**Hand-over after the visit to the regional water laboratory**

They need an automatic distillation apparatus that takes six samples at once. Technicians now watch single stills all day to prepare water, soil and food samples for analysis. This is a public laboratory group and it buys by tender. Price is scored, but so are upkeep and spares, so aim for the middle of the market. Plan on 200 a year.

What they asked for:

- Six 500 ml round flasks with 24/29 joints, each with up to 300 ml of sample. 200 ml of distillate in 45 minutes.
- Each position stops by itself at its own set amount, within 2 g.
- Distillate goes into their 250 ml conical receivers, 87 mm across and 143 mm high. The outlet must dip into 50 ml of absorbent from the start.
- Bench space: 1,100 mm wide, 750 mm deep with the hoses behind, 1,000 mm clear under the shelf. Two people carry it, so 55 kg dry at most.
- 220 V, 50 Hz, rated 3,100 W, on a 16 A socket.
- Their chillers give 1.6 litres a minute at 1 bar at most, through hose of 7 mm bore and 10 mm outside.
- If power fails in a run, no absorbent may be drawn back. If an outlet blocks, no flask may pass 10 kPa, whatever the controls do.
- Samples are acidic and boil over. Spills mustn't reach mains parts.
- The path from flask to receiver is rinsed between runs without taking glass apart.
- People steady themselves on it: allow 100 N of hand, down on anything that juts out over the receivers, or backwards on whatever holds the flasks.
- Technicians change glass and outer hoses without tools, and buy both on the open market.

Our shop cuts, folds and welds sheet and turns small parts. At this volume we can't pay off moulds or press dies. Glass and standard electrics are bought in.

## Design

**Letting the steam run downhill**

Heat comes first. Warming 300 g of water by 80 K takes 101 kJ and boiling off 200 g takes 451 kJ, so 500 W needs 18 minutes before losses. Six heaters at 500 W make 3,000 W and leave 100 W of the rating for controls. 3,100 W at 220 V is 14.1 A, which suits the socket.

The bench decides the layout. A heater bowl for a 500 ml flask is 144 mm across its rim and a weighing pan 98 mm. Side by side, six pairs need 6 × 242 = 1,452 mm, which is too wide. So the flasks stand behind and the receivers in front, at a pitch of 152 mm, which leaves 8 mm between bowls.

I could set the flasks low to keep the cabinet small. But receiver, outlet valve and condenser stack up in front, and the condenser's inlet ends 698 mm above the bench. From a flask centred at 200 mm, steam would leave at about 340 mm, climb 360 mm and run back as reflux. I put the heater deck at 645 mm instead. The side arm leaves the neck at 788 mm and the silicone vapour hose falls at 8 degrees, then drops into the coil. The stopper's hose tops out at 890 mm, inside the shelf limit.

**Weighing a flask with a tube in it**

A timer won't stop a run within 2 g. At full heat 0.22 g arrives each second (500 W / 2,257 J/g), so 9 seconds use up the allowance, and warm-up varies by more. Weighing measures the set amount directly. Receiver, 250 ml, pan and stem come to about 0.5 kg, on a bought 2 kg single-point cell. A screw stops it after 0.4 mm, to keep a hand pressing on the pan's middle from breaking it; the cell's maker must confirm that it stands that travel. A press on the rim also twists the cell and must be tested. The 25 mm stem passes the deck in a 30 mm dam ring without touching.

The drip tube hangs from the condenser, 5.5 mm off the receiver's floor, with its mouth cut at 15 degrees so that the glass can't close it. 50 ml stands about 10 mm deep, which covers the bore by 2.8 mm. The 8 mm tube displaces up to 0.05 g per millimetre of depth, and 200 ml raise the level by about 57 mm, so the reading can shift by 2.9 g. The controller has to subtract that.

At the set weight the outlet must shut. A solenoid valve with a wetted seat keeps acid from one sample for the next, and a driven glass tap needs grease and a motor. I pinch the drip tube: only silicone is wetted, and the spare is a piece of hose. The gap goes from 6.4 to 2.4 mm, against a double wall of 3 mm. The solenoid gives 14 N open and 45 N shut; I estimate the need at 5 and 27 N. Held at reduced current it keeps about 31 N, which is a thin margin to test. Nose and anvil are acetal, turned from bar, in a turned aluminium head.

**When the power goes, or an outlet blocks**

A cooling flask with a dipped outlet sucks. So each flask top has a normally open vent valve, and a return spring opens the pinch. The spring's rate is 0.18 N/mm and it is compressed 6 mm when open, so it still pushes with 1.1 N. The six vents meet in a polypropylene manifold and leave through one exhaust valve. Six ways of 4.5 mm make 95 mm², and the exhaust's 12 mm makes 113 mm², so it isn't the throttle.

Vents obey the controls, so they can't be the protection. A spring-loaded relief valve, set at 3.5 kPa, branches off below each flask's vent line, ahead of the vent valve. It blows into a second gallery with its own open tail. The galleries must be separate because rinsing sucks on the first: a peristaltic pump draws pure water from the receiver up to the side arm, 0.62 m or about 6 kPa.

**Boil-over above, mains below**

Fabric mantles soak up a boil-over. I use glazed ceramic bowls with a skirt that drips outside the reflector cup. The heaters, vent valves and pumps stand in a welded stainless tray with a gutter and drain. The twelve heater leads cross it in a closed stainless tube, 31 mm above the floor. The deck's ends fold down outside the side panels, so a spill on top runs into the tray or off outside. Relays, fuses and controller sit below the tray, behind the upright wall, cooled by a 120 mm fan.

Coolant runs through the jackets in series, with one hose in and one out. It costs temperature: 3,000 W in 1.6 L/min is a rise of 27 K, so station six runs warmest. Whether it still condenses everything is to be tested, once the laboratory says how cold its chillers run at 3 kW.

**Thin skin on a tube frame**

The welded skin and deck cover about 2 m², so each millimetre of steel weighs 16 kg. A frameless 2 mm shell would use up the carrying limit. A frame of 20 × 20 × 1 tube weighs 4 kg and lets the skin stay at 1 mm. The sheet is laser-cut and folded, apart from the louvred rear cover, which is turret-punched, and the spun reflector cups. Our shop does neither, nor the heat sink's extrusion, so suppliers with tools in stock must be found. Floor, deck and rear cover have slots and 1.5 mm of gap at each end, because a welded frame isn't exact.

The flask bar is 30 mm tube on two posts. A 100 N push at its top, all on one post, gives 100 × 138 mm = 13.8 N m. In the 5 mm foot, 21 mm wide beside its slot, that is 158 MPa, against 235. The valve rail juts out 104 mm and its valve heads 143 mm, so a hand on a head makes 14.3 N m. Spread over the 840 mm rail, this puts about 102 MPa into the 1 mm wall, against 140 for DC01.

The push on the flask bar also tips the machine, with 100 N × 783 mm = 78 N m. Taking the glass off lightens the front. It leaves 45 kg without the leads, or 441 N, and from the pieces' masses and places I put the centre of gravity about 300 mm behind the front. Feet under the cabinet's rear edge, at 492 mm, would hold 441 N × 192 mm = 85 N m, which is bare balance. So the sills run on behind the cabinet to two more feet at 575 mm, and these hold 441 N × 275 mm = 121 N m. With all the weight on one of them, 56 mm behind the frame, the tube takes about 54 MPa.

**Putting it together and getting back in**

Frame and skin are welded and coated. Screen, fan, breaker and scales go in while the floor is off. The valve rail then goes on from the front, and electrics and finished tray enter from the back. Deck, flask bar, covers and glass follow. Later, the scales' screws are reached through a floor hatch with the front drawn over the bench edge. The front feet are then off the bench, and leaning on the front could tip it off, so two people must lift those feet onto a trestle as high as the bench.

**Against the brief**

- Width: met, 986 mm over the rearmost feet. Depth: met, 549 mm over the rear tails, with 200 mm left for hoses. The sills reach 592 mm, but at the corners, and the hoses come down between them. Height: 890 mm as drawn, which is inside the limit, and a flask lifted out over the condensers has its neck at 947 mm; to be worked out again for the plain glass.
- Mass: 50 kg estimated, of which the pieces with the glass are 48.5 kg and the leads the rest. That is only 5 kg under the limit, so it isn't shown yet; to be weighed.
- Supply: met, 3,000 W of heaters and about 60 W for the 24 V parts on with them, of 3,100 W and 14.1 A.
- 200 ml in 45 minutes: 18 minutes before losses; to be tested.
- End point within 2 g: to be tested, with the buoyancy correction.
- Outlet dipped in 50 ml: met if the tube is trimmed over a gauge and the errors stay within 2 mm, which leaves 0.8 mm over the bore. Less absorbent must be made up to 50 ml.
- Chiller hose: the 8.2 mm tails with 9 mm crests fit it. Unclamped grip at 1 bar is close, and a hose that slips off sprays a mains machine. So spring clips, opened between finger and thumb, hold both ends of each outer coolant hose, and four more, which aren't in the model yet, must be packed for the tails at the back. Their grip is to be tested. The flow should take 0.3 bar of the 1 bar, which a trial must confirm.
- Power cut: vents and outlets spring open; suck-back to be tested.
- Blocked outlet below 10 kPa: I estimate 5 kPa for one flask and 6.5 for six; to be tested.
- Spills: to be tested by flooding deck and tray.
- Rinsing in place: provided; suction to be tested.
- Hand loads: to be tested. The flask bar's foot stands its load by calculation, but the nuts below it sit in 1 mm tube wall. Against tipping, the rearmost feet hold 121 N m by calculation and the push makes 78; the centre of gravity is to be measured without glass. The valve rail's end loads fewer screws than its middle, so the wall there has to be worked out, and stiffened if it passes 140 MPa. The condensers jut out too: their clips aren't worked out for 100 N, and may need a guard bar above.
- Changing glass and outer hoses without tools: met, if spare drip tubes come ready trimmed. Buying them on the open market: met for hoses and receivers, missed for two pieces, as the flask's side arm and the condenser's stop bead make them special orders. A bought adapter with a hose tail at its side, on a plain two-neck flask, and a collar on a plain condenser must replace them; the heights have to be worked out again, and the condenser's ends checked against the vapour hose and the drip tube.
- Price, upkeep and spares: not costed; quotes for 200 a year and for the spares must come before the tender.

One latching front button cuts heaters and drives; there is no separate emergency stop.

The model that follows still has the special glass. This, the open points above and the trials below hold up its release. Next:

1. Choose the plain glass and reset the heights.
2. Measure the centre of gravity without glass.
3. Try the trestle and the hose clips.

design.py (build123d, millimetres) builds the pieces and their assembly, and ends with product, the parts list, where each made piece names the folder of its shop programs. Part 1 of 4:

FILE: design.py
"""Automatic six-position distillation apparatus: 220 V, 3100 W, six heaters, condensers, pinch valves and scales."""

import math

from build123d import *


# Stations
STATIONS, PITCH = 6, 152
STATION_X = [PITCH * (k - (STATIONS - 1) / 2) for k in range(STATIONS)]
DRIP_Y = 122  # the line of condensers, valves and pans
FLASK_Y, FLASK_Z = 362, 650  # the middle of each boiling flask

# Cabinet
WIDTH = 980
DEPTH = 520
SKIN, BEND = 1, 1
FOOT_H, FOOT_X, FOOT_Y = 15, 457, 28
STRIP_Z, FASCIA_RUN, DECK_Z = 37, 52, 145
WALL_Y, WALL_LIP = 252, 18
BOX_Y, BOX_Z, TOP_Z = 165, 485, 645
BOX_TOP_R, BOX_LOW_R, BOX_RETURN = 12, 8, 40
INSIDE_X = WIDTH / 2 - SKIN
REAR_Y = DEPTH - SKIN
GAP = 0.5  # round the panels that come off
END_GAP, SLOTTED = 1.5, {4: (9, 5), 5: (10, 6)}  # their gap at each end, and slots for M4 and M5, take up the welded frame's width
FASCIA_LEAN = math.degrees(math.atan2(FASCIA_RUN, DECK_Z - STRIP_Z))
FASCIA = Plane((0, 0, STRIP_Z)).rotated((90 - FASCIA_LEAN, 0, 0))
CLEAR = {3: 3.4, 4: 4.5, 5: 5.5}  # clearance holes
CLINCH_HOLE, STANDOFF_HOLE, STUD_HOLE, GROMMET_HOLE = 5.4, 4.2, 4, 10  # M4 nuts; M3 nuts and stand-offs; M4 studs
WELD_FLANGE_D, WELD_FLANGE_T = 5.5, 0.8  # of an M4 weld stud, ISO 13918

# Inner frame of welded tube
TUBE, TUBE_WALL, TUBE_R = 20, 1, 2
FRAME_X = INSIDE_X - TUBE / 2
FLOOR_T = 1.2
FLOOR_Z = FOOT_H + FLOOR_T
SILL_Y = FOOT_Y - TUBE / 2
ARM_Y, ARM_Z = BOX_Y + BOX_RETURN + 5, TOP_Z - SKIN - TUBE
FRONT_POST_Y, REAR_POST_Y = WALL_Y + WALL_LIP + TUBE / 2, REAR_Y - TUBE / 2
BACK_FOOT_Y = DEPTH + 55  # the sills run on behind the cabinet to two feet that keep it from tipping
SILL_L, TOP_ARM_L = BACK_FOOT_Y + 15 - SILL_Y, REAR_Y - BEND - ARM_Y
POST_L, RAIL_L = ARM_Z - FLOOR_Z - TUBE, 2 * (INSIDE_X - TUBE)
RIVET_NUT = {4: (6, 10), 8: (11, 15)}  # hole and length
FEET = [(x, y) for y in (FOOT_Y, DEPTH - FOOT_Y) for x in (-FOOT_X, 0, FOOT_X)]
BACK_FEET = [(-FRAME_X, BACK_FOOT_Y), (FRAME_X, BACK_FOOT_Y)]
FLOOR_SCREW_Y, FOOT_HOLE = (170, 350), 13
HATCH_L, HATCH_W, HATCH_LAP, HATCH_SCREW_X, HATCH_SCREW_IN = 944, 114, (9, 17), 400, 8  # under the scales
CLEAT_L, CLEAT_W, CLEAT_T = 24, 20, 5

# Back of the cabinet
INLET_Z, DECK_SKIRT = 185, 35
COVER_T = 1.2
COVER_LOW, COVER_HIGH = INLET_Z + GAP, TOP_Z - DECK_SKIRT - GAP
COVER_SCREW_Z = (205, 400, 590)
DECK_SCREW_Z = ARM_Z - 8
LOUVRE_L, LOUVRE_W, LOUVRE_H, LOUVRE_PITCH = 80, 12, 5, 22
LOUVRE_Z, LOUVRE_ROWS = 545, 3  # all above the tray, so that the fan's air leaves past the heaters
FAN_X, FAN_Z, FAN, FAN_T, FAN_BORE, FAN_HOLES = 340, 102, 120, 25, 116, 105
BREAKER_X, BREAKER_Z, BREAKER_PILLAR, BREAKER_PILLARS = 200, 110, 60, 60
BREAKER_WINDOW, BREAKER_NOSE, BREAKER_COVER, BREAKER_COVER_T, BREAKER_COVER_SCREWS = (44, 104), (37.5, 46.5), (50, 134), 2, 120
GLAND_X, GLAND_Z, OVERFLOW_X, OVERFLOW_Z, M20_HOLE = 100, 70, -90, 60, 20.5
CORD_EARTH, COVER_EARTH, FLOOR_EARTH = (50, 100), (-18, 230), (20, 440)
EARTH_BIGHT = (75, 420)  # x and y; the cord's earth core turns here, so that it is the last to come taut if the cord slips in its gland
STAR_EARTHS = [(70 - 22 * k, 135) for k in range(6)]  # for tray, deck, electrical plate, supply, rear cover and floor

# Fascia: a 7-inch screen and a 22 mm button, measured up the slope
WINDOW_W, WINDOW_H, SCREEN_UP = 168, 100, 63
ACTIVE_W, ACTIVE_H, ACTIVE_UP = 154, 86, 3  # the active area of a standard 7-inch module
MODULE_W, MODULE_H, SCREEN_W, SCREEN_H, BEZEL_T = 165, 100, 178, 108, 2  # that module, and its touch panel behind the fascia
SCREEN_DEEP, SCREEN_SCREWS, SCREEN_TAP = 22, 120, 10
YOKE_SPAN, YOKE_FOOT, YOKE_W, YOKE_STUDS = 188, 20, 30, 210
GASKET_FREE, GASKET_T = 3, 2  # foam, squeezed by a third
BUTTON_X, BUTTON_UP, BUTTON_HOLE, BUTTON_STROKE = 168, 43, 22.3, 2

# Top frame and heater deck
BAR, BAR_Y, BAR_TOP = 30, 403, 783
BAR_Z = BAR_TOP - BAR / 2
POST_X, POST_FOOT_L, POST_FOOT_T, POST_SCREW_Y = (WIDTH - BAR) / 2, 70, 5, (27, 47)  # the feet reach back from the posts
POST_Z = TOP_Z + POST_FOOT_T
POST_SCREWS = [(s * FRAME_X, BAR_Y + y) for s in (-1, 1) for y in POST_SCREW_Y]
OPENING_D, SLOT_L, SLOT_W, SLOT_PAIR = 120, 80, 6, 15
VENT_Y = 480
DECK_LAP, DECK_RELIEF = 10, 1  # the deck's ends lap over the side panels, so that a spill runs off outside
SEAM_Y, SEAM_LIP, SEAM_W, SEAM_FREE, SEAM_H = BOX_Y + BOX_RETURN, 10, 2, 3, 8  # its front seam squeezes a sponge strip by a third
LAP_Y = SEAM_Y + SEAM_W + BEND + SKIN + DECK_RELIEF
WASHER_D = 14  # covers a slot in the post's foot

# Valve rail
RAIL_W, RAIL_H, RAIL_Y, RAIL_R, VALVE_Z = 840, 42, 148, 12, 379
RAIL_RETURN, RAIL_SCREW_X, RAIL_SCREW_UP = 20, 408, 10
TAB_W, TAB_H, TAB_RELIEF, TAB_X = 60, 19, 2, [x + PITCH / 2 for x in STATION_X[:-1]]
VALVE_SCREWS, VALVE_SCREW_Y = 13, 174

# Pinch valve; its z runs forward from the head's rear face
HEAD_D, HEAD_L, HEAD_Y, ANVIL_D = 26, 53.5, 162.5, 17
HEAD_BORE, HEAD_LIP, HEAD_THREAD, HEAD_THREAD_L = 19, 4, 20, 8.5
KEY_W, KEY_L, KEY_PLAY = 23, 1.5, 0.3  # two flats clock the head in its bracket
DRIP_BORE, DRIP_D = 5, 8
OPEN_GAP, STROKE, NOSE_R = 6.4, 4, 1.5  # shut, the gap is 80% of the double wall
TUBE_AT = HEAD_Y - DRIP_Y
TUBE_SLOT_L, TUBE_SLOT_W = 13, 9
NOSE_PLAY = 0.3  # the acetal nose gains 0.09 on its aluminium bore from 20 to 65 C
NOSE_D, NOSE_BACK, RIDGE_H, NOSE_THREAD_L, NOSE_DRILL_L = HEAD_BORE - NOSE_PLAY, 10.5, 6, 8, 12
NOSE_L = TUBE_AT - OPEN_GAP / 2 - NOSE_BACK
ANVIL_L = HEAD_L - TUBE_AT - OPEN_GAP / 2
ANVIL_PRESS = 0.08
PIN_D, PIN_L, PIN_AT, PIN_SEAT, PIN_PRESS, PIN_SLOT = 3, 8, 18.5, 4.8, 0.1, 3.2
BRACKET_T, BRACKET_W, BRACKET_LEG = 2, 36, 22
COIL_D, COIL_L, COIL_CAP, LEAD_DROP = 32, 55, 3, 11.5
PLUNGER_D, TAIL_D, ROD_D, POLE_GAP = 17, 11.8, 6, 0.5  # the gap is what the 90 degree pole keeps at full stroke
SPRING_D, SPRING_WIRE, SPRING_COILS, SPRING_L, SPRING_FREE = 15, 0.7, 4, 16, 22

# Scales
PAN_D, PAN_H, PAN_BORE, PAN_DEEP, PAN_EDGE, PAN_FOOT_R = 98, 21, 90, 12, 1, 1.5
PAN_SEAT, STEM_D, STEM_L, STEM_FOOT, STEM_BORE, STEM_HOLE = 4, 25, 27, 6, 7.6, 36
COLLAR_BORE, COLLAR_D, COLLAR_H = 30, 44, 6  # a dam round each stem, which it doesn't touch
PAN_HOLLOW_D, PAN_HOLLOW = 84, 1.5  # leaves a rim that sheds drips outside the dam
PAN_SEAT_D, PAN_CSK = STEM_D + 0.2, 9.4
CELL_L, CELL, CELL_HOLES, CELL_SPAN, CELL_TRAVEL = 80, 12.7, 15, 55, 0.4  # 2 kg single-point cell
CHANNEL_L, CHANNEL_W, CHANNEL_H, CHANNEL_T = 930, 62, 20, 3
LEG_X, LEG_W, LEG_FLANGE, LEG_SCREW_IN, LEG_SCREW_Y = INSIDE_X - TUBE, 46, 20, 12, 14
SPACER_T, SPACER_L, SPACER_W = 3, 27, 14
CHANNEL_Z = DECK_Z - 34
CELL_Z = CHANNEL_Z + CHANNEL_T + SPACER_T
STEM_Z = CELL_Z + CELL
PAN_Z = STEM_Z + STEM_L - PAN_SEAT
CHANNEL_SCREWS = [(sx * (LEG_X - LEG_SCREW_IN), DRIP_Y + sy * LEG_SCREW_Y) for sx in (-1, 1) for sy in (-1, 1)]

# Boards
BOARD_T, BOARD_R, BOARD_HOLE, BOARD_MARGIN, BOARD_SCREWS, STANDOFF = 1.6, 3, 3.2, 5, 6, 10
SCALE_BOARD, SCALE_BOARD_AT = (180, 80), (-150, 400)
CELL_PLUG_PITCH, CELL_PLUG_Y, LINK_PLUG = 26, -33, (-62, 33)
VALVE_BOARD, VALVE_BOARD_AT = (160, 90), (-365, 255)
OUTPUTS, OUTPUT_PITCH, OUTPUT_Y, INPUT_PLUG, POWER_PLUG = 16, 9, 31, (30, -36), (-55, -36)

# Spill tray and heaters
TRAY_X, TRAY_FRONT, TRAY_REAR, TRAY_T, TRAY_LIP, TRAY_FLARE, TRAY_BACK = 466, 178, 517, 0.8, 15, 10, 45
TRAY_Z = BOX_Z + SKIN
TRAY_TOP = TRAY_Z + TRAY_T
TRAY_SCREWS, SEAL_T = [(-200, 507), (200, 507)], 1.5
HEATER_PILLAR, PILLAR_CIRCLE = 90, 27
GUTTER_TOP, GUTTER_W, GUTTER_DEEP, DRAIN_COLLAR = 26, 20, 15, 4
GUTTER_Y = FLASK_Y + PILLAR_CIRCLE / 4  # midway between the heaters' feet, where the tray sags most
CUP_D, CUP_H, CUP_T, CUP_R, CUP_HOLE, WEEP_D, WEEP_CIRCLE = 132, 58, 0.5, 6, 6.5, 5, 52
CUP_Z = TRAY_TOP + HEATER_PILLAR
BOWL_Z = CUP_Z + CUP_T
BOWL_R, BOWL_WALL, BOWL_FOOT, BOWL_RIM, BOWL_TOP = 55, 6, 70, 144, TOP_Z - 3
BOWL_FLANGE, SKIRT_T, SKIRT_H, BOSS_D, BOSS_H, BUSH_D, BUSH_L = 5, 4, 8, 12, 8, 8, 14
HEATER_PINS, CUTOUT_Y = 36, -25
HEATER_FEET, WEEP_HOLES = ([(r * math.cos(math.radians(a)), r * math.sin(math.radians(a))) for a in (90, 210, 330)] for r in (PILLAR_CIRCLE, WEEP_CIRCLE))
BUSHES, BUSH_HOLE = [(s * HEATER_PINS / 2, 0) for s in (-1, 1)], BUSH_D + 0.5
DRY_Y = 222  # the pumps' motors stand 50 and more in front of the line where the bowls' skirts drip

# Wire duct: a closed tube under the heaters and above the hoses, welded on both ends of the tray
DUCT, DUCT_WALL, DUCT_R, DUCT_Y, DUCT_Z = 16, 0.6, 1.2, 371, 526
DUCT_HOLE, DUCT_BORE, DUCT_DRAIN, DUCT_ENTRY = 9, 6, 3, 15  # each heater's two leads enter under its cup, so far to the right of its middle
DUCT_EAR, DUCT_SEAT, DUCT_BUSH_L, DUCT_BUSH_T = 3, 4, 8, 1
TIE_X, TIE_W, TIE_T, TIE_ROOM = [x - PITCH / 2 for x in STATION_X], 2.5, 1, 6.5  # the signal leads are tied along its outside

# Coolant, rinse and vent circuits
HOSE_BORE, HOSE_D, VENT_BORE, VENT_D, BARB_L, HOSE_STRETCH = 7, 10, 6, 8, 14, 1.04
VENT_LINE_D, VENT_WAY = 9, 4.5  # the inner lines, and the least bore on a flask's way to the manifold
BIG_BORE, BIG_D, BIG_WAY, BIG_BARB_L = 14, 20, 12, 20  # exhaust and overflow
CLAMP_W, CLAMP_T, CLAMP_BITE, CLAMP_AT = 6, 0.6, 0.3, 4
OLIVE_D, OLIVE_CREST, OLIVE_RUN = 8.2, 9, 4  # unclamped, the 7 x 10 hose grips the shank with 1.1 bar and the three crests with 1.6
PORT_X, PORT_Z, BULKHEAD_HOLE = 452, 561, 12.5
LINE_X, LINE_Z, SHORT_HOSE = 440, 510, 32
BULKHEAD_THREAD_L, BULKHEAD_FLANGE, NIPPLE_L, NIPPLE_THREAD, NIPPLE_THREAD_L, NIPPLE_HOLE = 9, 4, 12, 10, 8, 10.5
SWITCH_L, DRAIN_L, AIR_PUMP_L, AIR_PUMP_X, UNIT_SCREWS, UNIT_TAP = 44, 30, 75, 110, 18, 11
INLET_Y, INLET_PORTS, SPIGOT_L = 486, 30, 20  # the inlet valve
SWITCH_Y, DRAIN_Y = INLET_Y + (DRAIN_L - SWITCH_L) / 2, 284  # both outside the skirts' drip
CHECK_D, CHECK_L, CHECK_WAY, CHECK_ROOM, CHECK_LIFT, POPPET_SEAT = 20, 30, 5, 16, 5, 3  # the return's check valve
CHECK_Y = SWITCH_Y - SWITCH_L / 2 - SHORT_HOSE - CHECK_L
UNIT_FEET = [(x + s * UNIT_SCREWS / 2, y) for x, y in ((LINE_X, SWITCH_Y), (LINE_X, DRAIN_Y), (-LINE_X, INLET_Y)) for s in (-1, 1)]
PUMP_X, PUMP_PORTS, PUMP_HEAD, PUMP_T, PUMP_SCREWS = 2 * PITCH, 36, 54, 24, 44
PUMP_Z = LINE_Z + PUMP_PORTS / 2
PUMP_FACE, PUMP_FOOT = PUMP_X - PUMP_T / 2, 20
PUMP_STUDS, PUMP_FOOT_W, WELD_HOLE = 46, 62, WELD_FLANGE_D + 0.5  # both pumps stand on weld studs, so the tray has no holes there
PUMP_FEET = [(x, DRY_Y + s * PUMP_STUDS / 2) for x in (PUMP_FACE - PUMP_FOOT, AIR_PUMP_X) for s in (-1, 1)]
REAR_PORT_X = (-LINE_X, INLET_PORTS - LINE_X, PUMP_X, LINE_X)  # coolant in, jacket drain, rinse pump out, coolant out
MANIFOLD_L, MANIFOLD_W, MANIFOLD_H, MANIFOLD_SHIFT = 230, 48, 32, 10
GALLERY_THREAD, GALLERY_UP, PORT_THREAD, PORT_DEEP, VENT_PITCH = 16, 16, 12, 8, 36  # both threads have a pitch of 1
GALLERY_D, PORT_D, STUD_L = GALLERY_THREAD - 1, PORT_THREAD - 1, PORT_DEEP - 1
MANIFOLD_FEET, MANIFOLD_TAP = [(-72, -11.5), (72, -11.5)], 10
RELIEF_GALLERY = -21  # the relief valves have a gallery of their own, in front of that of the vents
BLOW_BORE, BLOW_D, BLOW_WAY, BLOW_BEND = 10, 15, 8, 35  # its way out
BLOW_X, BLOW_THREAD, BLOW_HEX, M16_HOLE = 240, 16, 22, 16.5  # its tail at the back
VENT_X = [VENT_PITCH * (k - (STATIONS - 1) / 2) for k in range(STATIONS)]
VENT_Z, VENT_BODY, VENT_H, VENT_ROOM, VENT_STROKE = TRAY_TOP + MANIFOLD_H, 26, 30, 14, 1.5
TEE_W, TEE_H, TEE_THREAD, TEE_BRANCH = 14, 10, 10, 5.5  # on each vent valve; its branch leads to a relief valve
RELIEF_HEX, RELIEF_L, RELIEF_ROOM, RELIEF_LIFT, RELIEF_BEND = 17, 18, 12, 2.5, 25
MANIFOLD_FRONT = -MANIFOLD_SHIFT - MANIFOLD_W / 2
EXHAUST_BODY, EXHAUST_H, EXHAUST_ROOM, EXHAUST_STROKE = 30, 56, 24, 3
GALLERY_Z, EXHAUST_X = TRAY_TOP + GALLERY_UP, -263
ELBOW, ELBOW_THREAD_L, ELBOW_IN = 22, 10, TRAY_REAR - TRAY_T - VENT_Y

# Electrical plate
PLATE_X, PLATE_LOW, PLATE_HIGH, PLATE_LIP, PLATE_T = 465, 160, 350, 12, 1.5
PLATE_Y = FRONT_POST_Y + TUBE / 2
PLATE_FACE = PLATE_Y + PLATE_T
PLATE_SCREWS = [(s * (INSIDE_X - TUBE - CLEAT_L + 10), z) for s in (-1, 1) for z in (180, 330)]
DIN_W, DIN_H, DIN_L, DIN_X, DIN_Z, DIN_SCREWS = 35, 7.5, 530, -10, 255, (-250, 0, 250)  # top-hat rail, EN 60715
DIN_FACE, TERMINAL_Y = PLATE_FACE + DIN_H, 20
PLC_X, MODULE_X, DRIVES_X, SUPPLY_X, CONTACTOR_X, NEUTRAL_X = -199, -95, -58, 6, 81, 233
PROBE_PITCH, DRIVES_PITCH, SUPPLY_PITCH = 8, 5.5, 15  # of the terminals
FUSE_X = [110 + 18 * k for k in range(STATIONS)]
SINK_X, SINK_W, SINK_L, SINK_H, SINK_BASE, SINK_FOOT, SINK_FOOT_T, FIN, FIN_PITCH = 355, 146, 136, 28, 4, 14, 3, 2, 12
RELAY_HOLES = 47.6
RELAYS = [(4 * FIN_PITCH * (k % 3 - 1), 68 * (k // 3 - 0.5)) for k in range(STATIONS)]
SINK_FEET = [(sx * (SINK_W + SINK_FOOT) / 2, sz * 50) for sx in (-1, 1) for sz in (-1, 1)]
PLATE_EARTH, TRAY_EARTH, DECK_EARTH = (240, 185), (380, 515), (400, 460)
SADDLES, SADDLE_Z = [(-1, 318), (-1, DUCT_Y), (-1, 446), (1, DUCT_Y), (1, 446)], 508  # side and y; they keep the leads above the tray's ends
FRONT_SADDLE_X, FRONT_SADDLE_Z = TAB_X, 570  # inside the heater box's front, for the pumps' leads

# Glassware and clips; ground joints to ISO 383
JOINT_D, JOINT_L, TAPER = 24, 29, 0.1
GLASS, BULB_D, NECK_D, NECK_H = 1.8, 108, 29, 195
SIDE_NECK_L, SIDE_NECK_LEAN, SIDE_NECK_TURN = 118, 39, -7
ARM_UP, ARM_L, ARM_FALL, ARM_TURN, ARM_RUN = 138, 52, 8, 10, 135  # the hose runs on straight until it is past the side stopper's way out
STOPPER_H, STOPPER_BEND = 41, 9
JACKET_D, JACKET_L, JACKET_Z, JACKET_PORT, JACKET_PORT_UP = 50, 206, 466, 31, 18
SPIRAL_R, SPIRAL_PITCH, SPIRAL_TURNS, SPIRAL_D, SPIRAL_BORE = 14, 11, 14, 7, 4.6
TIP_L, INLET_L = 34, 26
CLIP_Z, CLIP_SCREWS, CLIP_BASE, CLIP_WALL = (527, 614), 66, 1, 0.6
CLIP_GRIP, CLIP_LIP, CLIP_H = 0.4, 1.2, 16
BEAD_OUT, BEAD_H = 1.5, 3  # a bead on the jacket sits on the upper clip and sets the condenser's height
RECEIVER_D, RECEIVER_H, RECEIVER_NECK = 87, 143, 32
# The methods' 50 ml of absorbent stand 10 deep; the PLC takes the tube's buoyancy off the weight. The tube is pushed home on the condenser's shoulder,
# and trimmed aslant over a gauge. With 2 of error either way, its mouth is covered by 0.8 when cold, and its tip 1.1 off the glass when hot.
DRIP_GAP, DRIP_SLANT = 5.5, 15
RECEIVER_Z = PAN_Z + PAN_H - PAN_DEEP
DRIP_END_Z = RECEIVER_Z + GLASS + DRIP_GAP

STAND = (Align.CENTER, Align.CENTER, Align.MIN)
HANG = (Align.CENTER, Align.CENTER, Align.MAX)
FORWARD, BACKWARD, DOWN = Rot(90, 0, 0), Rot(-90, 0, 0), Rot(180, 0, 0)
LEFT, RIGHT = Rot(0, -90, 0), Rot(0, 90, 0)


def front(y):
    """The upright plane at y, seen from the front: its coordinates are x and z."""
    return Plane.XZ.offset(-y)


def strip(plane, t, corners, radii):
    """The section of a bent sheet: its centre line through the corners, with the inside radius of each bend."""
    corners = [Vector(c) for c in corners]
    ways = [(b - a).normalized() for a, b in zip(corners, corners[1:])]
    normals = [Vector(-w.Y, w.X) for w in ways]
    mitres = [normals[0], *((a + b) / (1 + a.dot(b)) for a, b in zip(normals, normals[1:])), normals[-1]]
    turns = [math.copysign(1, a.cross(b).Z) for a, b in zip(ways, ways[1:])]
    left, right = ([c + m * side * t / 2 for c, m in zip(corners, mitres)] for side in (1, -1))
    with BuildSketch(plane) as section:
        with BuildLine():
            FilletPolyline(left, radius=[r + t * (turn < 0) for r, turn in zip(radii, turns)])
            FilletPolyline(right, radius=[r + t * (turn > 0) for r, turn in zip(radii, turns)])
            Line(left[0], right[0])
            Line(left[-1], right[-1])
        make_face()
    return section.sketch


def outline(plane, *corners):
    """A closed outline; a third number at a corner rounds it."""
    with BuildSketch(plane) as section:
        with BuildLine():
            Polyline([c[:2] for c in corners], close=True)
        make_face()
        for corner in corners:
            if len(corner) == 3:
                fillet(section.vertices().sort_by_distance((*corner[:2], 0))[0], corner[2])
    return section.sketch


def half(*corners):
    """Half the section of a round piece, as radius and height."""
    return outline(Plane.XZ, *corners)


def holes(plane, d, spots):
    with BuildSketch(plane) as section:
        with Locations(*spots):
            Circle(d / 2)
    return section.sketch


def slots(plane, screw, spots, turn=0):
    with BuildSketch(plane) as section:
        with Locations(*spots):
            SlotOverall(*SLOTTED[screw], rotation=turn)
    return section.sketch


def tube_section(plane, size, wall=TUBE_WALL, r=TUBE_R):
    with BuildSketch(plane) as section:
        RectangleRounded(size, size, r)
        RectangleRounded(size - 2 * wall, size - 2 * wall, r - wall, mode=Mode.SUBTRACT)
    return section.sketch


def hexagon(z, across):
    with BuildSketch(Plane.XY.offset(z)) as section:
        RegularPolygon(across / 2, 6, major_radius=False)
    return section.sketch


def barb(d, length=BARB_L):
    """A solid hose barb for a bore of d, standing on z = 0."""
    r, step = d * HOSE_STRETCH / 2, length / 4
    with BuildPart() as part:
        revolve(half((0, 0), (r, 0), (r, 2 * step), (r + 0.25, 2 * step), (r, 3 * step), (r + 0.25, 3 * step), (r - 0.3, length), (0, length)), Axis.Z)
    return part.part


def olive():
    """A solid hose tail for the coolant hose and its spring clip, standing on z = 0."""
    r, step = OLIVE_D / 2, BARB_L / 4
    crests = [corner for k in (1, 2, 3) for corner in ((r, k * step), (OLIVE_CREST / 2, k * step))]
    with BuildPart() as part:
        revolve(half((0, 0), (r, 0), *crests, (HOSE_BORE / 2 - 0.2, BARB_L), (0, BARB_L)), Axis.Z)
    return part.part


def hose(path, bore, d):
    with BuildPart() as part:
        with BuildSketch(Plane(path @ 0, z_dir=path % 0)):
            Circle(d / 2)
            if bore:
                Circle(bore / 2, mode=Mode.SUBTRACT)
        sweep(path=path)
    return part.part


def stretched_hose(path):
    """A coolant hose whose ends swell over their olives; the wall keeps its section. Of the 17% stretch, the last 4% are drawn into the olive."""
    bore, end = OLIVE_D / HOSE_STRETCH, BARB_L + OLIVE_RUN
    swell = math.sqrt(bore**2 + HOSE_D**2 - HOSE_BORE**2) / 2
    with BuildPart() as bell:
        revolve(half((bore / 2, 0), (swell, 0), (swell, BARB_L), (HOSE_D / 2, end), (HOSE_BORE / 2, end), (bore / 2, BARB_L)), Axis.Z)
    with BuildPart() as part:
        add(hose(path.trim(end / path.length, 1 - end / path.length), HOSE_BORE, HOSE_D))
        with Locations(Plane(path @ 0, z_dir=path % 0), Plane(path @ 1, z_dir=-(path % 1))):
            add(bell.part)
    return part.part


def laid_hose(radius, *corners):
    with BuildLine() as path:
        FilletPolyline(corners, radius=radius)
    return path.wire()


# ---------------------------------------------------------------- inner frame


def make_sill():
    with BuildPart() as part:
        extrude(tube_section(Plane.XZ, TUBE), -SILL_L)
        extrude(holes(Plane.XY, RIVET_NUT[4][0], [(0, y - SILL_Y) for y in FLOOR_SCREW_Y]), -TUBE, mode=Mode.SUBTRACT)
        extrude(holes(Plane.XY, RIVET_NUT[8][0], [(0, BACK_FOOT_Y - SILL_Y)]), -TUBE, mode=Mode.SUBTRACT)
        extrude(holes(Plane.YZ, RIVET_NUT[4][0], [(y - SILL_Y, 0) for x, y in CHANNEL_SCREWS[:2]]), TUBE, both=True, mode=Mode.SUBTRACT)  # serves left and right
    return part.part


def make_sill_plug():  # closes the sill's end behind the cabinet
    inside = TUBE - 2 * TUBE_WALL
    with BuildPart() as part:
        with BuildSketch(Plane.XZ):
            RectangleRounded(TUBE, TUBE, TUBE_R)
        extrude(amount=-2)
        with BuildSketch(Plane.XZ):
            RectangleRounded(inside, inside, TUBE_R - TUBE_WALL)
        extrude(amount=8)
    return part.part


def make_floor_rail():
    with BuildPart() as part:
        extrude(tube_section(Plane.YZ, TUBE), RAIL_L / 2, both=True)
        extrude(holes(Plane.XY, RIVET_NUT[8][0], [(x, 0) for x, y in FEET[:3]]), -TUBE, mode=Mode.SUBTRACT)
    return part.part


def make_front_post():
    with BuildPart() as part:
        extrude(tube_section(Plane.XY, TUBE), POST_L)
    return part.part


def make_rear_post():
    with BuildPart() as part:
        extrude(tube_section(Plane.XY, TUBE), POST_L)
        extrude(holes(Plane.XZ, RIVET_NUT[4][0], [(0, z - FLOOR_Z - TUBE) for z in (*COVER_SCREW_Z, DECK_SCREW_Z)]), -TUBE, mode=Mode.SUBTRACT)
    return part.part


def make_tray_rail():
    with BuildPart() as part:
        extrude(tube_section(Plane.YZ, TUBE), RAIL_L / 2, both=True)
        extrude(holes(Plane.XY, RIVET_NUT[4][0], [(x, y - REAR_POST_Y) for x, y in TRAY_SCREWS]), TUBE, mode=Mode.SUBTRACT)
        extrude(holes(Plane.XZ, RIVET_NUT[4][0], [(0, 0)]), -TUBE, mode=Mode.SUBTRACT)
    return part.part


def make_top_arm():
    with BuildPart() as part:
        extrude(tube_section(Plane.XZ, TUBE), -TOP_ARM_L)
        extrude(holes(Plane.XY, RIVET_NUT[4][0], [(0, BAR_Y + y - ARM_Y) for y in POST_SCREW_Y]), TUBE, mode=Mode.SUBTRACT)
    return part.part


def make_cleat():
    with BuildPart() as part:
        extrude(outline(Plane.XY, (-10, -CLEAT_W / 2, 3), (CLEAT_L - 10, -CLEAT_W / 2), (CLEAT_L - 10, CLEAT_W / 2), (-10, CLEAT_W / 2, 3)), CLEAT_T)
        Hole(5 / 2)  # M5
    return part.part


# ---------------------------------------------------------------- skin

MID = SKIN / 2


def make_side_panel():
    r, step = BEND + SKIN, LAP_Y - GAP  # behind the step the deck lies on its edge
    with BuildPart() as part:
        extrude(outline(Plane.YZ, (0, FOOT_H, r), (DEPTH, FOOT_H), (DEPTH, TOP_Z - SKIN, r), (step, TOP_Z - SKIN), (step, TOP_Z), (BOX_Y, TOP_Z, BOX_TOP_R),
                        (BOX_Y, BOX_Z, BOX_LOW_R), (WALL_Y, BOX_Z), (WALL_Y, DECK_Z), (FASCIA_RUN, DECK_Z, r), (0, STRIP_Z, r)), SKIN, dir=(1, 0, 0))
    return part.part


def make_base_shell():
    knee, brow = (MID * math.tan(math.radians(a / 2)) for a in (FASCIA_LEAN, 90 - FASCIA_LEAN))
    line = [(SILL_Y, FOOT_H + MID), (MID, FOOT_H + MID), (MID, STRIP_Z - knee), (FASCIA_RUN + brow, DECK_Z - MID), (WALL_Y + WALL_LIP, DECK_Z - MID)]
    with BuildPart() as part:
        extrude(strip(Plane.YZ, SKIN, line, [BEND] * 3), INSIDE_X, both=True)
        with BuildSketch(FASCIA):
            with Locations((0, SCREEN_UP)):
                RectangleRounded(WINDOW_W, WINDOW_H, 2)
            with Locations((BUTTON_X, BUTTON_UP)):
                Circle(BUTTON_HOLE / 2)
        extrude(amount=-SKIN, mode=Mode.SUBTRACT)
        extrude(holes(Plane.XY.offset(DECK_Z), STEM_HOLE, [(x, DRIP_Y) for x in STATION_X]), -SKIN, mode=Mode.SUBTRACT)
    return part.part


RAIL_SCREWS = [(sx * RAIL_SCREW_X, VALVE_Z + sz * RAIL_SCREW_UP) for sx in (-1, 1) for sz in (-1, 1)]
TAB_SCREWS = [(x, VALVE_Z + RAIL_SCREW_UP) for x in TAB_X]


def make_upright_wall():
    line = [(WALL_Y + WALL_LIP, DECK_Z + MID), (WALL_Y + MID, DECK_Z + MID), (WALL_Y + MID, BOX_Z - MID), (WALL_Y + WALL_LIP, BOX_Z - MID)]
    with BuildPart() as part:
        extrude(strip(Plane.YZ, SKIN, line, [BEND] * 2), INSIDE_X, both=True)
        extrude(holes(front(WALL_Y), CLEAR[4], RAIL_SCREWS + TAB_SCREWS), -SKIN, mode=Mode.SUBTRACT)
        extrude(holes(front(WALL_Y), GROMMET_HOLE, [(x, VALVE_Z - LEAD_DROP) for x in STATION_X]), -SKIN, mode=Mode.SUBTRACT)
    return part.part


CLIP_HOLES = [(x + s * CLIP_SCREWS / 2, z) for x in STATION_X for z in CLIP_Z for s in (-1, 1)]


def make_heater_box():
    line = [(WALL_Y + WALL_LIP, BOX_Z + MID), (BOX_Y + MID, BOX_Z + MID), (BOX_Y + MID, TOP_Z - MID), (SEAM_Y - MID, TOP_Z - MID),
            (SEAM_Y - MID, TOP_Z - SEAM_LIP)]
    with BuildPart() as part:
        extrude(strip(Plane.YZ, SKIN, line, [BOX_LOW_R - SKIN, BOX_TOP_R - SKIN, BEND]), INSIDE_X, both=True)
        extrude(holes(front(BOX_Y), CLINCH_HOLE, CLIP_HOLES), -SKIN, mode=Mode.SUBTRACT)
        extrude(holes(front(BOX_Y), BULKHEAD_HOLE, [(-PORT_X, PORT_Z), (PORT_X, PORT_Z)]), -SKIN, mode=Mode.SUBTRACT)
    return part.part


def make_heater_deck():
    nose, top, lap = SEAM_Y + SEAM_W + MID, Plane.XY.offset(TOP_Z), WIDTH / 2 + END_GAP + MID
    line = [(nose, TOP_Z - 15), (nose, TOP_Z - MID), (DEPTH - MID, TOP_Z - MID), (DEPTH - MID, TOP_Z - DECK_SKIRT)]
    ends = [(-lap, TOP_Z - DECK_LAP), (-lap, TOP_Z - MID), (lap, TOP_Z - MID), (lap, TOP_Z - DECK_LAP)]
    lap_end, inner = DEPTH - BEND - SKIN - DECK_RELIEF, INSIDE_X - END_GAP
    with BuildPart() as part:
        extrude(strip(Plane.YZ, SKIN, line, [BEND] * 2), lap - MID - BEND, both=True)
        with Locations(*[(s * (inner + 5), y, TOP_Z) for s in (-1, 1) for y in (LAP_Y - 5, lap_end + 5)]):
            Box(10, 10, DECK_SKIRT, align=HANG, mode=Mode.SUBTRACT)  # corner reliefs
        extrude(strip(front(LAP_Y), SKIN, ends, [BEND] * 2), lap_end - LAP_Y, dir=(0, 1, 0))
        with BuildSketch(top):
            with Locations((0, FLASK_Y)):
                with GridLocations(PITCH, 0, STATIONS, 1):
                    Circle(OPENING_D / 2)
                with GridLocations(PITCH, 0, STATIONS - 1, 1), GridLocations(SLOT_PAIR, 0, 2, 1):
                    SlotOverall(SLOT_L, SLOT_W, rotation=90)
        extrude(amount=-SKIN, mode=Mode.SUBTRACT)
        extrude(holes(top, NIPPLE_HOLE, [(x, VENT_Y) for x in STATION_X]), -SKIN, mode=Mode.SUBTRACT)
        extrude(holes(top, STUD_HOLE, [DECK_EARTH]), -SKIN, mode=Mode.SUBTRACT)
        extrude(slots(top, 4, POST_SCREWS), -SKIN, mode=Mode.SUBTRACT)
        extrude(slots(front(DEPTH), 4, [(-FRAME_X, DECK_SCREW_Z), (FRAME_X, DECK_SCREW_Z)]), SKIN, mode=Mode.SUBTRACT)
    return part.part


def make_deck_seal():  # stuck on the heater box's lip, with its ends turned back into the deck's corners
    x, tuck = INSIDE_X, INSIDE_X - SEAM_W
    side = [(x, SEAM_Y), (x, LAP_Y), (tuck, LAP_Y), (tuck, SEAM_Y + SEAM_FREE)]
    with BuildPart() as part:
        extrude(outline(Plane.XY.offset(TOP_Z - SKIN), *side, *[(-x, y) for x, y in side[::-1]]), SEAM_H, dir=(0, 0, -1))
    return part.part


def board_holes(size, at=(0, 0)):
    return [(at[0] + sx * (size[0] / 2 - BOARD_MARGIN), at[1] + sy * (size[1] / 2 - BOARD_MARGIN)) for sx in (-1, 0, 1) for sy in (-1, 1)]


FLOOR_SCREWS = [(s * FRAME_X, y) for s in (-1, 1) for y in FLOOR_SCREW_Y]
HATCH_SCREWS = [(x, DRIP_Y + s * (HATCH_W / 2 - HATCH_SCREW_IN)) for x in (-HATCH_SCREW_X, 0, HATCH_SCREW_X) for s in (-1, 1)]


def make_floor():
    with BuildPart() as part:
        with BuildSketch():
            with Locations((0, (SILL_Y + REAR_Y) / 2 - GAP / 4)):
                RectangleRounded(2 * (INSIDE_X - END_GAP), REAR_Y - SILL_Y - 1.5 * GAP, 2)
            with Locations((0, DRIP_Y)):
                RectangleRounded(HATCH_L - 2 * HATCH_LAP[0], HATCH_W - 2 * HATCH_LAP[1], 5, mode=Mode.SUBTRACT)
        extrude(amount=FLOOR_T)
        extrude(slots(Plane.XY, 4, FLOOR_SCREWS), FLOOR_T, mode=Mode.SUBTRACT)
        for d, spots in ((FOOT_HOLE, FEET), (CLINCH_HOLE, HATCH_SCREWS), (STANDOFF_HOLE, board_holes(SCALE_BOARD, SCALE_BOARD_AT)), (STUD_HOLE, [FLOOR_EARTH])):
            extrude(holes(Plane.XY, d, spots), FLOOR_T, mode=Mode.SUBTRACT)
    return part.part


def make_floor_hatch():  # opens on the scales' screws with the front drawn over the bench's edge; feet, floor and glass stay on
    with BuildPart() as part:
        with BuildSketch():
            with Locations((0, DRIP_Y)):
                RectangleRounded(HATCH_L, HATCH_W, 5)
        extrude(amount=FLOOR_T)
        extrude(holes(Plane.XY, CLEAR[4], HATCH_SCREWS), FLOOR_T, mode=Mode.SUBTRACT)
    return part.part


FAN_SCREWS = [(FAN_X + sx * FAN_HOLES / 2, FAN_Z + sz * FAN_HOLES / 2) for sx in (-1, 1) for sz in (-1, 1)]
BREAKER_SCREWS = [(BREAKER_X + s * BREAKER_PILLARS / 2, BREAKER_Z) for s in (-1, 1)]
BREAKER_NUTS = [(BREAKER_X, BREAKER_Z + s * BREAKER_COVER_SCREWS / 2) for s in (-1, 1)]


def make_inlet_panel():
    line = [(DEPTH - MID, FOOT_H), (DEPTH - MID, INLET_Z - MID), (DEPTH - WALL_LIP, INLET_Z - MID)]
    with BuildPart() as part:
        extrude(strip(Plane.YZ, SKIN, line, [BEND]), INSIDE_X, both=True)
        with Locations(*[(s * INSIDE_X, DEPTH, INLET_Z) for s in (-1, 1)]):
            Box(2 * (TUBE + 1), 2 * WALL_LIP, 2 * (BEND + SKIN + 1), mode=Mode.SUBTRACT)  # clears the posts
        with Locations(*[(s * INSIDE_X, DEPTH, FOOT_H) for s in (-1, 1)]):
            Box(2 * (TUBE + GAP), 2 * WALL_LIP, 2 * (FLOOR_T + TUBE + GAP), mode=Mode.SUBTRACT)  # lets the sills through
        with BuildSketch(front(DEPTH)):
            for row in range(-6, 7):  # finger guard
                with Locations((FAN_X, FAN_Z + 8 * row)):
                    SlotOverall(round(2 * math.sqrt((FAN_BORE / 2) ** 2 - (8 * row) ** 2)), 5)
            with Locations((BREAKER_X, BREAKER_Z)):  # open on the breaker's terminal screws
                RectangleRounded(*BREAKER_WINDOW, 2)
        extrude(amount=SKIN, mode=Mode.SUBTRACT)
        for d, spots in ((CLEAR[5], FAN_SCREWS), (CLEAR[4], BREAKER_SCREWS), (CLINCH_HOLE, BREAKER_NUTS), (STUD_HOLE, [CORD_EARTH, *STAR_EARTHS]),
                         (M20_HOLE, [(GLAND_X, GLAND_Z), (OVERFLOW_X, OVERFLOW_Z)])):
            extrude(holes(front(DEPTH), d, spots), SKIN, mode=Mode.SUBTRACT)
    return part.part


def make_breaker_cover():
    with BuildPart() as part:
        with BuildSketch():
            RectangleRounded(*BREAKER_COVER, 3)
            RectangleRounded(*BREAKER_NOSE, 0.5, mode=Mode.SUBTRACT)
            with GridLocations(0, BREAKER_COVER_SCREWS, 1, 2):
                Circle(CLEAR[4] / 2, mode=Mode.SUBTRACT)
        extrude(amount=BREAKER_COVER_T)
    return part.part


COVER_SCREWS = [(s * FRAME_X, z) for s in (-1, 1) for z in COVER_SCREW_Z] + [(0, TRAY_Z - TUBE / 2)]
LOUVRES = [(x, LOUVRE_Z + LOUVRE_PITCH * row) for row in range(LOUVRE_ROWS) for x in STATION_X]
COVER_PORT_D, COVER_EXHAUST_D = 22, 36


def make_rear_cover():  # lies flat, outside up
    with BuildPart() as hood:
        with BuildSketch():
            Rectangle(LOUVRE_L, LOUVRE_W)
        extrude(amount=LOUVRE_H)
        split(bisect_by=Plane((0, LOUVRE_W / 2, 0), z_dir=(0, LOUVRE_H, LOUVRE_W)), keep=Keep.BOTTOM)
        for side in (-1, 1):
            split(bisect_by=Plane((side * LOUVRE_L / 2, 0, 0), z_dir=(side, 0, 1)), keep=Keep.BOTTOM)
    with BuildPart() as part:
        with Locations((0, (COVER_LOW + COVER_HIGH) / 2)):
            Box(2 * (INSIDE_X - END_GAP), COVER_HIGH - COVER_LOW, COVER_T, align=STAND)
        with Locations(*[(x, z, COVER_T) for x, z in LOUVRES]):
            add(hood.part)
        with Locations(*LOUVRES):
            add(hood.part, mode=Mode.SUBTRACT)
        extrude(slots(Plane.XY, 4, COVER_SCREWS[:-1]), COVER_T, mode=Mode.SUBTRACT)
        extrude(slots(Plane.XY, 4, COVER_SCREWS[-1:], 90), COVER_T, mode=Mode.SUBTRACT)
        for d, spots in ((COVER_PORT_D, [(x, LINE_Z) for x in REAR_PORT_X]), (COVER_EXHAUST_D, [(x, GALLERY_Z) for x in (EXHAUST_X, BLOW_X)]),
                         (STUD_HOLE, [COVER_EARTH])):
            extrude(holes(Plane.XY, d, [(-x, z) for x, z in spots]), COVER_T, mode=Mode.SUBTRACT)
    return part.part


# ---------------------------------------------------------------- top frame


def make_top_bar():
    with BuildPart() as part:
        extrude(tube_section(Plane.YZ, BAR), WIDTH / 2, both=True)
        for side in (-1, 1):
            split(bisect_by=Plane((side * POST_X, 0, 0), z_dir=(side, 0, -1)), keep=Keep.BOTTOM)
        extrude(holes(Plane.XZ, RIVET_NUT[4][0], [(x, 0) for x in STATION_X]), BAR, mode=Mode.SUBTRACT)
    return part.part


def make_top_post():
    with BuildPart() as part:
        extrude(tube_section(Plane.XY, BAR), BAR_TOP - POST_Z)
        split(bisect_by=Plane((0, 0, BAR_Z - POST_Z), z_dir=(-1, 0, 1)), keep=Keep.BOTTOM)
    return part.part


def make_post_foot():  # bedded on silicone sealant
    with BuildPart() as part:
        with BuildSketch():
            with Locations((0, (POST_FOOT_L - BAR) / 2)):
                RectangleRounded(BAR, POST_FOOT_L, TUBE_R)
            with Locations(*[(FRAME_X - POST_X, y) for y in POST_SCREW_Y]):
                SlotOverall(*SLOTTED[4], mode=Mode.SUBTRACT)
        extrude(amount=POST_FOOT_T / 2, both=True)
    return part.part


# ---------------------------------------------------------------- valve rail and pinch valves


def make_rail_band():
    x, nose, back = RAIL_W / 2 - MID, RAIL_Y + MID, WALL_Y - MID
    line = [(RAIL_RETURN - x, back), (-x, back), (-x, nose), (x, nose), (x, back), (x - RAIL_RETURN, back)]
    with BuildPart() as part:
        extrude(strip(Plane.XY, SKIN, line, [BEND, RAIL_R - SKIN, RAIL_R - SKIN, BEND]), RAIL_H / 2 - SKIN, both=True)
        extrude(holes(front(RAIL_Y), HEAD_D + 0.6, [(x, 0) for x in STATION_X]), -SKIN, mode=Mode.SUBTRACT)
        extrude(holes(front(WALL_Y), CLINCH_HOLE, [(x, z - VALVE_Z) for x, z in RAIL_SCREWS]), SKIN, mode=Mode.SUBTRACT)
    return part.part


def make_rail_bottom():
    x, r = RAIL_W / 2, BEND + SKIN
    with BuildPart() as part:
        extrude(outline(Plane.XY, (-x, RAIL_Y, RAIL_R), (x, RAIL_Y, RAIL_R), (x, WALL_Y, r), (-x, WALL_Y, r)), SKIN)
    return part.part


VALVE_HOLES = [(x + s * VALVE_SCREWS / 2, VALVE_SCREW_Y) for x in STATION_X for s in (-1, 1)]


def make_rail_top():
    root, inner = WALL_Y - 5, WALL_Y - SKIN
    tab = [(root, 0), (inner, 0, BEND), (inner, -TAB_H), (WALL_Y, -TAB_H), (WALL_Y, SKIN, BEND + SKIN), (root, SKIN)]
    with BuildPart() as part:
        add(make_rail_bottom())
        for x in TAB_X:  # tabs that spread a push on the rail along the wall
            with Locations((x, root, 0)):
                Box(TAB_W + 2 * TAB_RELIEF, 10, 10, align=(Align.CENTER, Align.MIN, Align.CENTER), mode=Mode.SUBTRACT)
            extrude(outline(Plane.YZ.offset(x), *tab), TAB_W / 2, both=True)
        extrude(holes(front(WALL_Y), CLINCH_HOLE, [(x, z - VALVE_Z - BRACKET_UP) for x, z in TAB_SCREWS]), SKIN, mode=Mode.SUBTRACT)
        extrude(holes(Plane.XY, CLEAR[3], VALVE_HOLES), SKIN, mode=Mode.SUBTRACT)
    return part.part


def make_valve_head():
    r, bore, mouth, lip = HEAD_D / 2, HEAD_BORE / 2, ANVIL_D / 2, HEAD_L - HEAD_LIP
    with BuildPart() as part:
        revolve(half((HEAD_THREAD / 2 + 0.3, 0), (r - 0.3, 0), (r, 0.3), (r, HEAD_L - 0.5), (r - 0.5, HEAD_L), (mouth, HEAD_L), (mouth, lip), (bore, lip),
                     (bore, HEAD_THREAD_L), (HEAD_THREAD / 2, HEAD_THREAD_L), (HEAD_THREAD / 2, 0.3)), Axis.Z)
        with GridLocations(0, KEY_W + HEAD_D, 1, 2):
            Box(HEAD_D, HEAD_D, KEY_L, align=STAND, mode=Mode.SUBTRACT)
        with BuildSketch(Plane.XZ):
            with Locations((0, TUBE_AT)):
                SlotOverall(TUBE_SLOT_L, TUBE_SLOT_W)
        extrude(amount=r, both=True, mode=Mode.SUBTRACT)
        with BuildSketch(Plane.XZ):  # the guide pin's slot ends the stroke both ways
            with Locations((0, PIN_AT + STROKE / 2)):
                SlotOverall(STROKE + PIN_D, PIN_SLOT, rotation=90)
        extrude(amount=r, mode=Mode.SUBTRACT)
    return part.part


def make_anvil():
    collar, r, press = ANVIL_L - HEAD_LIP, NOSE_D / 2, (ANVIL_D + ANVIL_PRESS) / 2
    with BuildPart() as part:
        revolve(half((0, 0), (r - 0.3, 0), (r, 0.3), (r, collar), (press, collar), (press, ANVIL_L - 0.3), (press - 0.3, ANVIL_L), (0, ANVIL_L)), Axis.Z)
    return part.part


def make_nose():
    r, shoulder = NOSE_D / 2, NOSE_L - RIDGE_H
    with BuildPart() as part:
        revolve(half((2, 0), (r - 0.5, 0), (r, 0.5), (r, NOSE_L), (0, NOSE_L), (0, NOSE_DRILL_L + 1), (1.65, NOSE_DRILL_L),
                     (1.65, NOSE_THREAD_L + 1), (2, NOSE_THREAD_L + 1)), Axis.Z)  # M4
        with BuildSketch(Plane.YZ):
            with Locations((0, shoulder / 2)):
                Rectangle(2 * NOSE_D, shoulder)
            with Locations((0, NOSE_L / 2)):
                SlotOverall(NOSE_L, 2 * NOSE_R, rotation=90)
        extrude(amount=NOSE_D, both=True, mode=Mode.INTERSECT)
        extrude(holes(front(-PIN_SEAT), PIN_D - PIN_PRESS, [(0, PIN_AT - NOSE_BACK)]), r, mode=Mode.SUBTRACT)
    return part.part


BRACKET_UP = RAIL_H / 2 - SKIN
BRACKET_HOLES = [(s * VALVE_SCREWS / 2, HEAD_Y - KEY_L - VALVE_SCREW_Y) for s in (-1, 1)]

def make_valve_bracket():
    t = BRACKET_T
    with BuildPart() as part:
        extrude(strip(Plane.YZ, t, [(-BRACKET_W / 2, -t / 2), (BRACKET_UP - t / 2, -t / 2), (BRACKET_UP - t / 2, -BRACKET_LEG)], [BEND]), BRACKET_W / 2, both=True)
        with BuildSketch():
            Circle((HEAD_D + KEY_PLAY) / 2)
            Rectangle(BRACKET_W, KEY_W + KEY_PLAY, mode=Mode.INTERSECT)
        extrude(amount=-t, mode=Mode.SUBTRACT)
        extrude(holes(front(BRACKET_UP), STANDOFF_HOLE, BRACKET_HOLES), t, mode=Mode.SUBTRACT)
    return part.part


COIL_FACE, CORE_AT, CONE_L = KEY_L - BRACKET_T, -18, (PLUNGER_D - ROD_D) / 2
COIL_BACK = COIL_FACE - COIL_L


def make_solenoid():
    r, bore, tail, guide, cap = COIL_D / 2, PLUNGER_D / 2 + 0.1, TAIL_D / 2 + 0.1, ROD_D / 2 + 0.1, COIL_BACK + COIL_CAP
    with BuildPart() as part:
        revolve(half((guide, 7), (HEAD_THREAD / 2 - 0.6, 7), (HEAD_THREAD / 2, 6.4), (HEAD_THREAD / 2, COIL_FACE), (r, COIL_FACE, 0.5), (r, COIL_BACK, 0.5),
                     (tail, COIL_BACK), (tail, cap), (bore, cap), (bore, CORE_AT - CONE_L), (guide, CORE_AT)), Axis.Z)
        with Locations((0, -LEAD_DROP, COIL_BACK)):
            Cylinder(2, 3, align=HANG)
    return part.part


def make_plunger():  # the nose is screwed home against the rod's shoulder, with a spanner on the tail's flats
    r, tail, back = PLUNGER_D / 2, TAIL_D / 2, COIL_BACK + COIL_CAP + POLE_GAP
    pole, groove, tip = CORE_AT - STROKE - POLE_GAP, COIL_BACK - SPRING_L, NOSE_BACK + NOSE_THREAD_L
    with BuildPart() as part:
        revolve(half((0, tip), (1.6, tip), (2, tip - 0.4), (2, NOSE_BACK), (ROD_D / 2, NOSE_BACK), (ROD_D / 2, pole), (r, pole - CONE_L), (r, back), (tail, back),
                     (tail, groove), (4.5, groove), (4.5, groove - 1.15), (tail, groove - 1.15), (tail, groove - 7), (0, groove - 7)), Axis.Z)
        with Locations((0, 0, groove - 3)), GridLocations(10 + TAIL_D, 0, 2, 1):
            Box(TAIL_D, TAIL_D, 4, align=HANG, mode=Mode.SUBTRACT)
    return part.part


def make_guide_pin():
    with BuildPart() as part:
        add(rod(PIN_D, PIN_L, 0.3))
        with Locations((0, 0, PIN_L)), PolarLocations(PIN_D / 2, 3):
            Box(0.4, 0.4, PIN_L / 2, rotation=(0, 0, 45), align=HANG, mode=Mode.SUBTRACT)
    return part.part


def make_return_spring():
    with BuildPart() as part:
        Cylinder(SPRING_D / 2, SPRING_L, align=STAND)
        Hole(SPRING_D / 2 - SPRING_WIRE)
    return part.part


# ---------------------------------------------------------------- scales

LIVE_HOLES = [(s * CELL_HOLES / 2, 0) for s in (-1, 1)]
FIXED_HOLES = [(x - CELL_SPAN, 0) for x, y in LIVE_HOLES]
CELL_END, CELL_SPLIT = (CELL_L - CELL_SPAN) / 2, -13
CHANNEL_TAPS = [(x, 0) for x in STATION_X] + [(x, y - DRIP_Y) for x, y in CHANNEL_SCREWS]  # for the overload stops and the legs


def make_scale_channel():
    t, y = CHANNEL_T, (CHANNEL_W - CHANNEL_T) / 2
    with BuildPart() as part:
        extrude(strip(Plane.YZ, t, [(-y, t - CHANNEL_H), (-y, t / 2), (y, t / 2), (y, t - CHANNEL_H)], [t, t]), CHANNEL_L / 2, both=True)
        extrude(holes(Plane.XY, CLEAR[5], [(x + dx, dy) for x in STATION_X for dx, dy in FIXED_HOLES]), t, mode=Mode.SUBTRACT)
        extrude(holes(Plane.XY, 4, CHANNEL_TAPS), t, mode=Mode.SUBTRACT)  # M4
    return part.part


def make_scale_leg():  # its slots take up the frame's width, and the stems are centred in the deck before their screws are tightened
    t, pair = BRACKET_T, (-LEG_SCREW_Y, LEG_SCREW_Y)
    with BuildPart() as part:
        extrude(strip(Plane.XZ, t, [(-t / 2, FLOOR_Z + 1), (-t / 2, CHANNEL_Z - t / 2), (-LEG_FLANGE, CHANNEL_Z - t / 2)], [BEND]), LEG_W / 2, both=True)
        extrude(holes(Plane.YZ, CLEAR[4], [(y, FLOOR_Z + TUBE / 2) for y in pair]), -t, mode=Mode.SUBTRACT)
        extrude(slots(Plane.XY.offset(CHANNEL_Z), 4, [(-LEG_SCREW_IN, y) for y in pair]), -t, mode=Mode.SUBTRACT)
    return part.part


def make_cell_spacer():
    with BuildPart() as part:
        with BuildSketch():
            RectangleRounded(SPACER_L, SPACER_W, 2)
            with Locations(*LIVE_HOLES):
                Circle(CLEAR[5] / 2, mode=Mode.SUBTRACT)
        extrude(amount=SPACER_T)
    return part.part


def make_load_cell():  # the fixed end and the flexure; the cell is one bar that bends, drawn as two
    start = CELL_END - CELL_L
    with BuildPart() as part:
        with BuildSketch(Plane.XZ):
            with Locations((start, 0)):
                Rectangle(CELL_SPLIT - start, CELL, align=Align.MIN)
            with Locations((-CELL_SPAN / 2, CELL / 2)):
                Rectangle(12, 4, mode=Mode.SUBTRACT)
                with GridLocations(12, 0, 2, 1):
                    Circle(5.3, mode=Mode.SUBTRACT)
            with Locations((CELL_SPLIT, CELL / 2)):
                Rectangle(4, 3)
        extrude(amount=CELL / 2, both=True)
        extrude(holes(Plane.XY, 5, FIXED_HOLES), CELL, mode=Mode.SUBTRACT)
    return part.part


def make_live_end():  # the end of the load cell that sinks
    with BuildPart() as part:
        with BuildSketch(Plane.XZ):
            with Locations((CELL_SPLIT + 0.05, 0)):
                Rectangle(CELL_END - CELL_SPLIT - 0.05, CELL, align=Align.MIN)
            with Locations((CELL_SPLIT, CELL / 2 + 0.3)):
                Rectangle(4.2, 3.6, mode=Mode.SUBTRACT)
        extrude(amount=CELL / 2, both=True)
        extrude(holes(Plane.XY, 4, LIVE_HOLES), CELL, mode=Mode.SUBTRACT)
    return part.part


STEM_TAP = 10


def make_pan_stem():
    r = STEM_D / 2
    with BuildPart() as part:
        revolve(half((0, 0), (r - 0.5, 0), (r, 0.5), (r, STEM_L - 0.5), (r - 0.5, STEM_L), (2, STEM_L), (2, STEM_L - STEM_TAP), (1.65, STEM_L - STEM_TAP),
                     (1.65, STEM_L - STEM_TAP - 3), (0, STEM_L - STEM_TAP - 4)), Axis.Z)  # M4
        with Locations(*[(x, y, STEM_L) for x, y in LIVE_HOLES]):
            CounterBoreHole(CLEAR[4] / 2, STEM_BORE / 2, STEM_L - STEM_FOOT)
    return part.part


def make_pan():
    r, bore, floor, seat, hollow = PAN_D / 2, PAN_BORE / 2, PAN_H - PAN_DEEP, PAN_SEAT_D / 2, PAN_HOLLOW_D / 2
    with BuildPart() as part:
        revolve(half((seat + 0.5, PAN_HOLLOW), (hollow, PAN_HOLLOW, 0.5), (hollow, 0), (r, 0, PAN_FOOT_R), (r, PAN_H, PAN_EDGE), (bore, PAN_H, PAN_EDGE),
                     (bore, floor, PAN_EDGE), (0, floor), (0, PAN_SEAT), (seat, PAN_SEAT), (seat, PAN_HOLLOW + 0.5)), Axis.Z)
        with Locations((0, 0, floor)):
            CounterSinkHole(CLEAR[4] / 2, PAN_CSK / 2, counter_sink_angle=90)
    return part.part


def make_stem_grommet():
    bore, r, lip = COLLAR_BORE / 2, STEM_HOLE / 2, COLLAR_D / 2
    with BuildPart() as part:
        revolve(half((bore, -SKIN - 3), (r - 0.5, -SKIN - 3), (r + 0.8, -SKIN), (r, -SKIN), (r, 0), (lip, 0), (lip, 2), (bore + 2, COLLAR_H),
                     (bore, COLLAR_H)), Axis.Z)
    return part.part


# ---------------------------------------------------------------- heaters and the wet side


def tray_line(level, out):
    """The corners of the tray's section from the front lip to the gutter's far side, with the floor at level and the walls moved out."""
    top, foot, low = GUTTER_TOP / 2 + out, GUTTER_W / 2 + out, level - GUTTER_DEEP
    return [(TRAY_FRONT - TRAY_FLARE - out, TRAY_LIP), (TRAY_FRONT - out, level), (GUTTER_Y - top, level), (GUTTER_Y - foot, low), (GUTTER_Y + foot, low),
            (GUTTER_Y + top, level)]


TRAY_FIXINGS = [(x + dx, FLASK_Y + dy) for x in STATION_X for dx, dy in HEATER_FEET] + UNIT_FEET + [(x, VENT_Y + y) for x, y in MANIFOLD_FEET]


def make_spill_tray():  # reaches under every joint of the wet side
    t, back = TRAY_T, TRAY_REAR - TRAY_T / 2
    with BuildPart() as part:
        extrude(strip(Plane.YZ, t, [*tray_line(t / 2, 0), (back, t / 2), (back, TRAY_BACK)], [BEND] * 6), TRAY_X - t, both=True)
        extrude(holes(Plane.XY, CLEAR[4], TRAY_FIXINGS + TRAY_SCREWS), t, mode=Mode.SUBTRACT)
        extrude(holes(Plane.XY.offset(-GUTTER_DEEP), BIG_WAY, [(0, GUTTER_Y)]), t, mode=Mode.SUBTRACT)
        extrude(holes(front(TRAY_REAR), M20_HOLE, [(EXHAUST_X, GALLERY_Z - TRAY_Z)]), t, mode=Mode.SUBTRACT)
        extrude(holes(front(TRAY_REAR), M16_HOLE, [(BLOW_X, GALLERY_Z - TRAY_Z)]), t, mode=Mode.SUBTRACT)
        extrude(holes(front(TRAY_REAR), BULKHEAD_HOLE, [(x, LINE_Z - TRAY_Z) for x in REAR_PORT_X]), t, mode=Mode.SUBTRACT)
    return part.part


def make_tray_end():  # welded on tight; an ear cradles the wire duct
    seat, edge = DUCT_Z - DUCT / 2 - TRAY_Z, DUCT / 2 + DUCT_EAR
    ear = [(edge + DUCT_SEAT, TRAY_LIP, 3), (edge, seat + DUCT_SEAT, 1), (DUCT / 2 + 0.1, seat + DUCT_SEAT), (DUCT / 2 + 0.1, seat)]
    top = [(DUCT_Y + y, *rest) for y, *rest in ear] + [(DUCT_Y - y, *rest) for y, *rest in ear[::-1]]
    with BuildPart() as part:
        extrude(outline(Plane.YZ, *tray_line(0, TRAY_T / 2), (TRAY_REAR, 0), (TRAY_REAR, TRAY_LIP), *top), TRAY_T, dir=(1, 0, 0))
    return part.part


DUCT_ENTRIES, DUCT_DRAINS = ([(x + dx, 0) for x in STATION_X] for dx in (DUCT_ENTRY, -DUCT_ENTRY))


def make_wire_duct():  # carries the twelve heater leads dry, and out past the tray's end
    with BuildPart() as part:
        extrude(tube_section(Plane.YZ, DUCT, DUCT_WALL, DUCT_R), TRAY_X, both=True)
        extrude(holes(Plane.XY, DUCT_HOLE, DUCT_ENTRIES), DUCT, mode=Mode.SUBTRACT)
        extrude(holes(Plane.XY, DUCT_DRAIN, DUCT_DRAINS), -DUCT, mode=Mode.SUBTRACT)
    return part.part
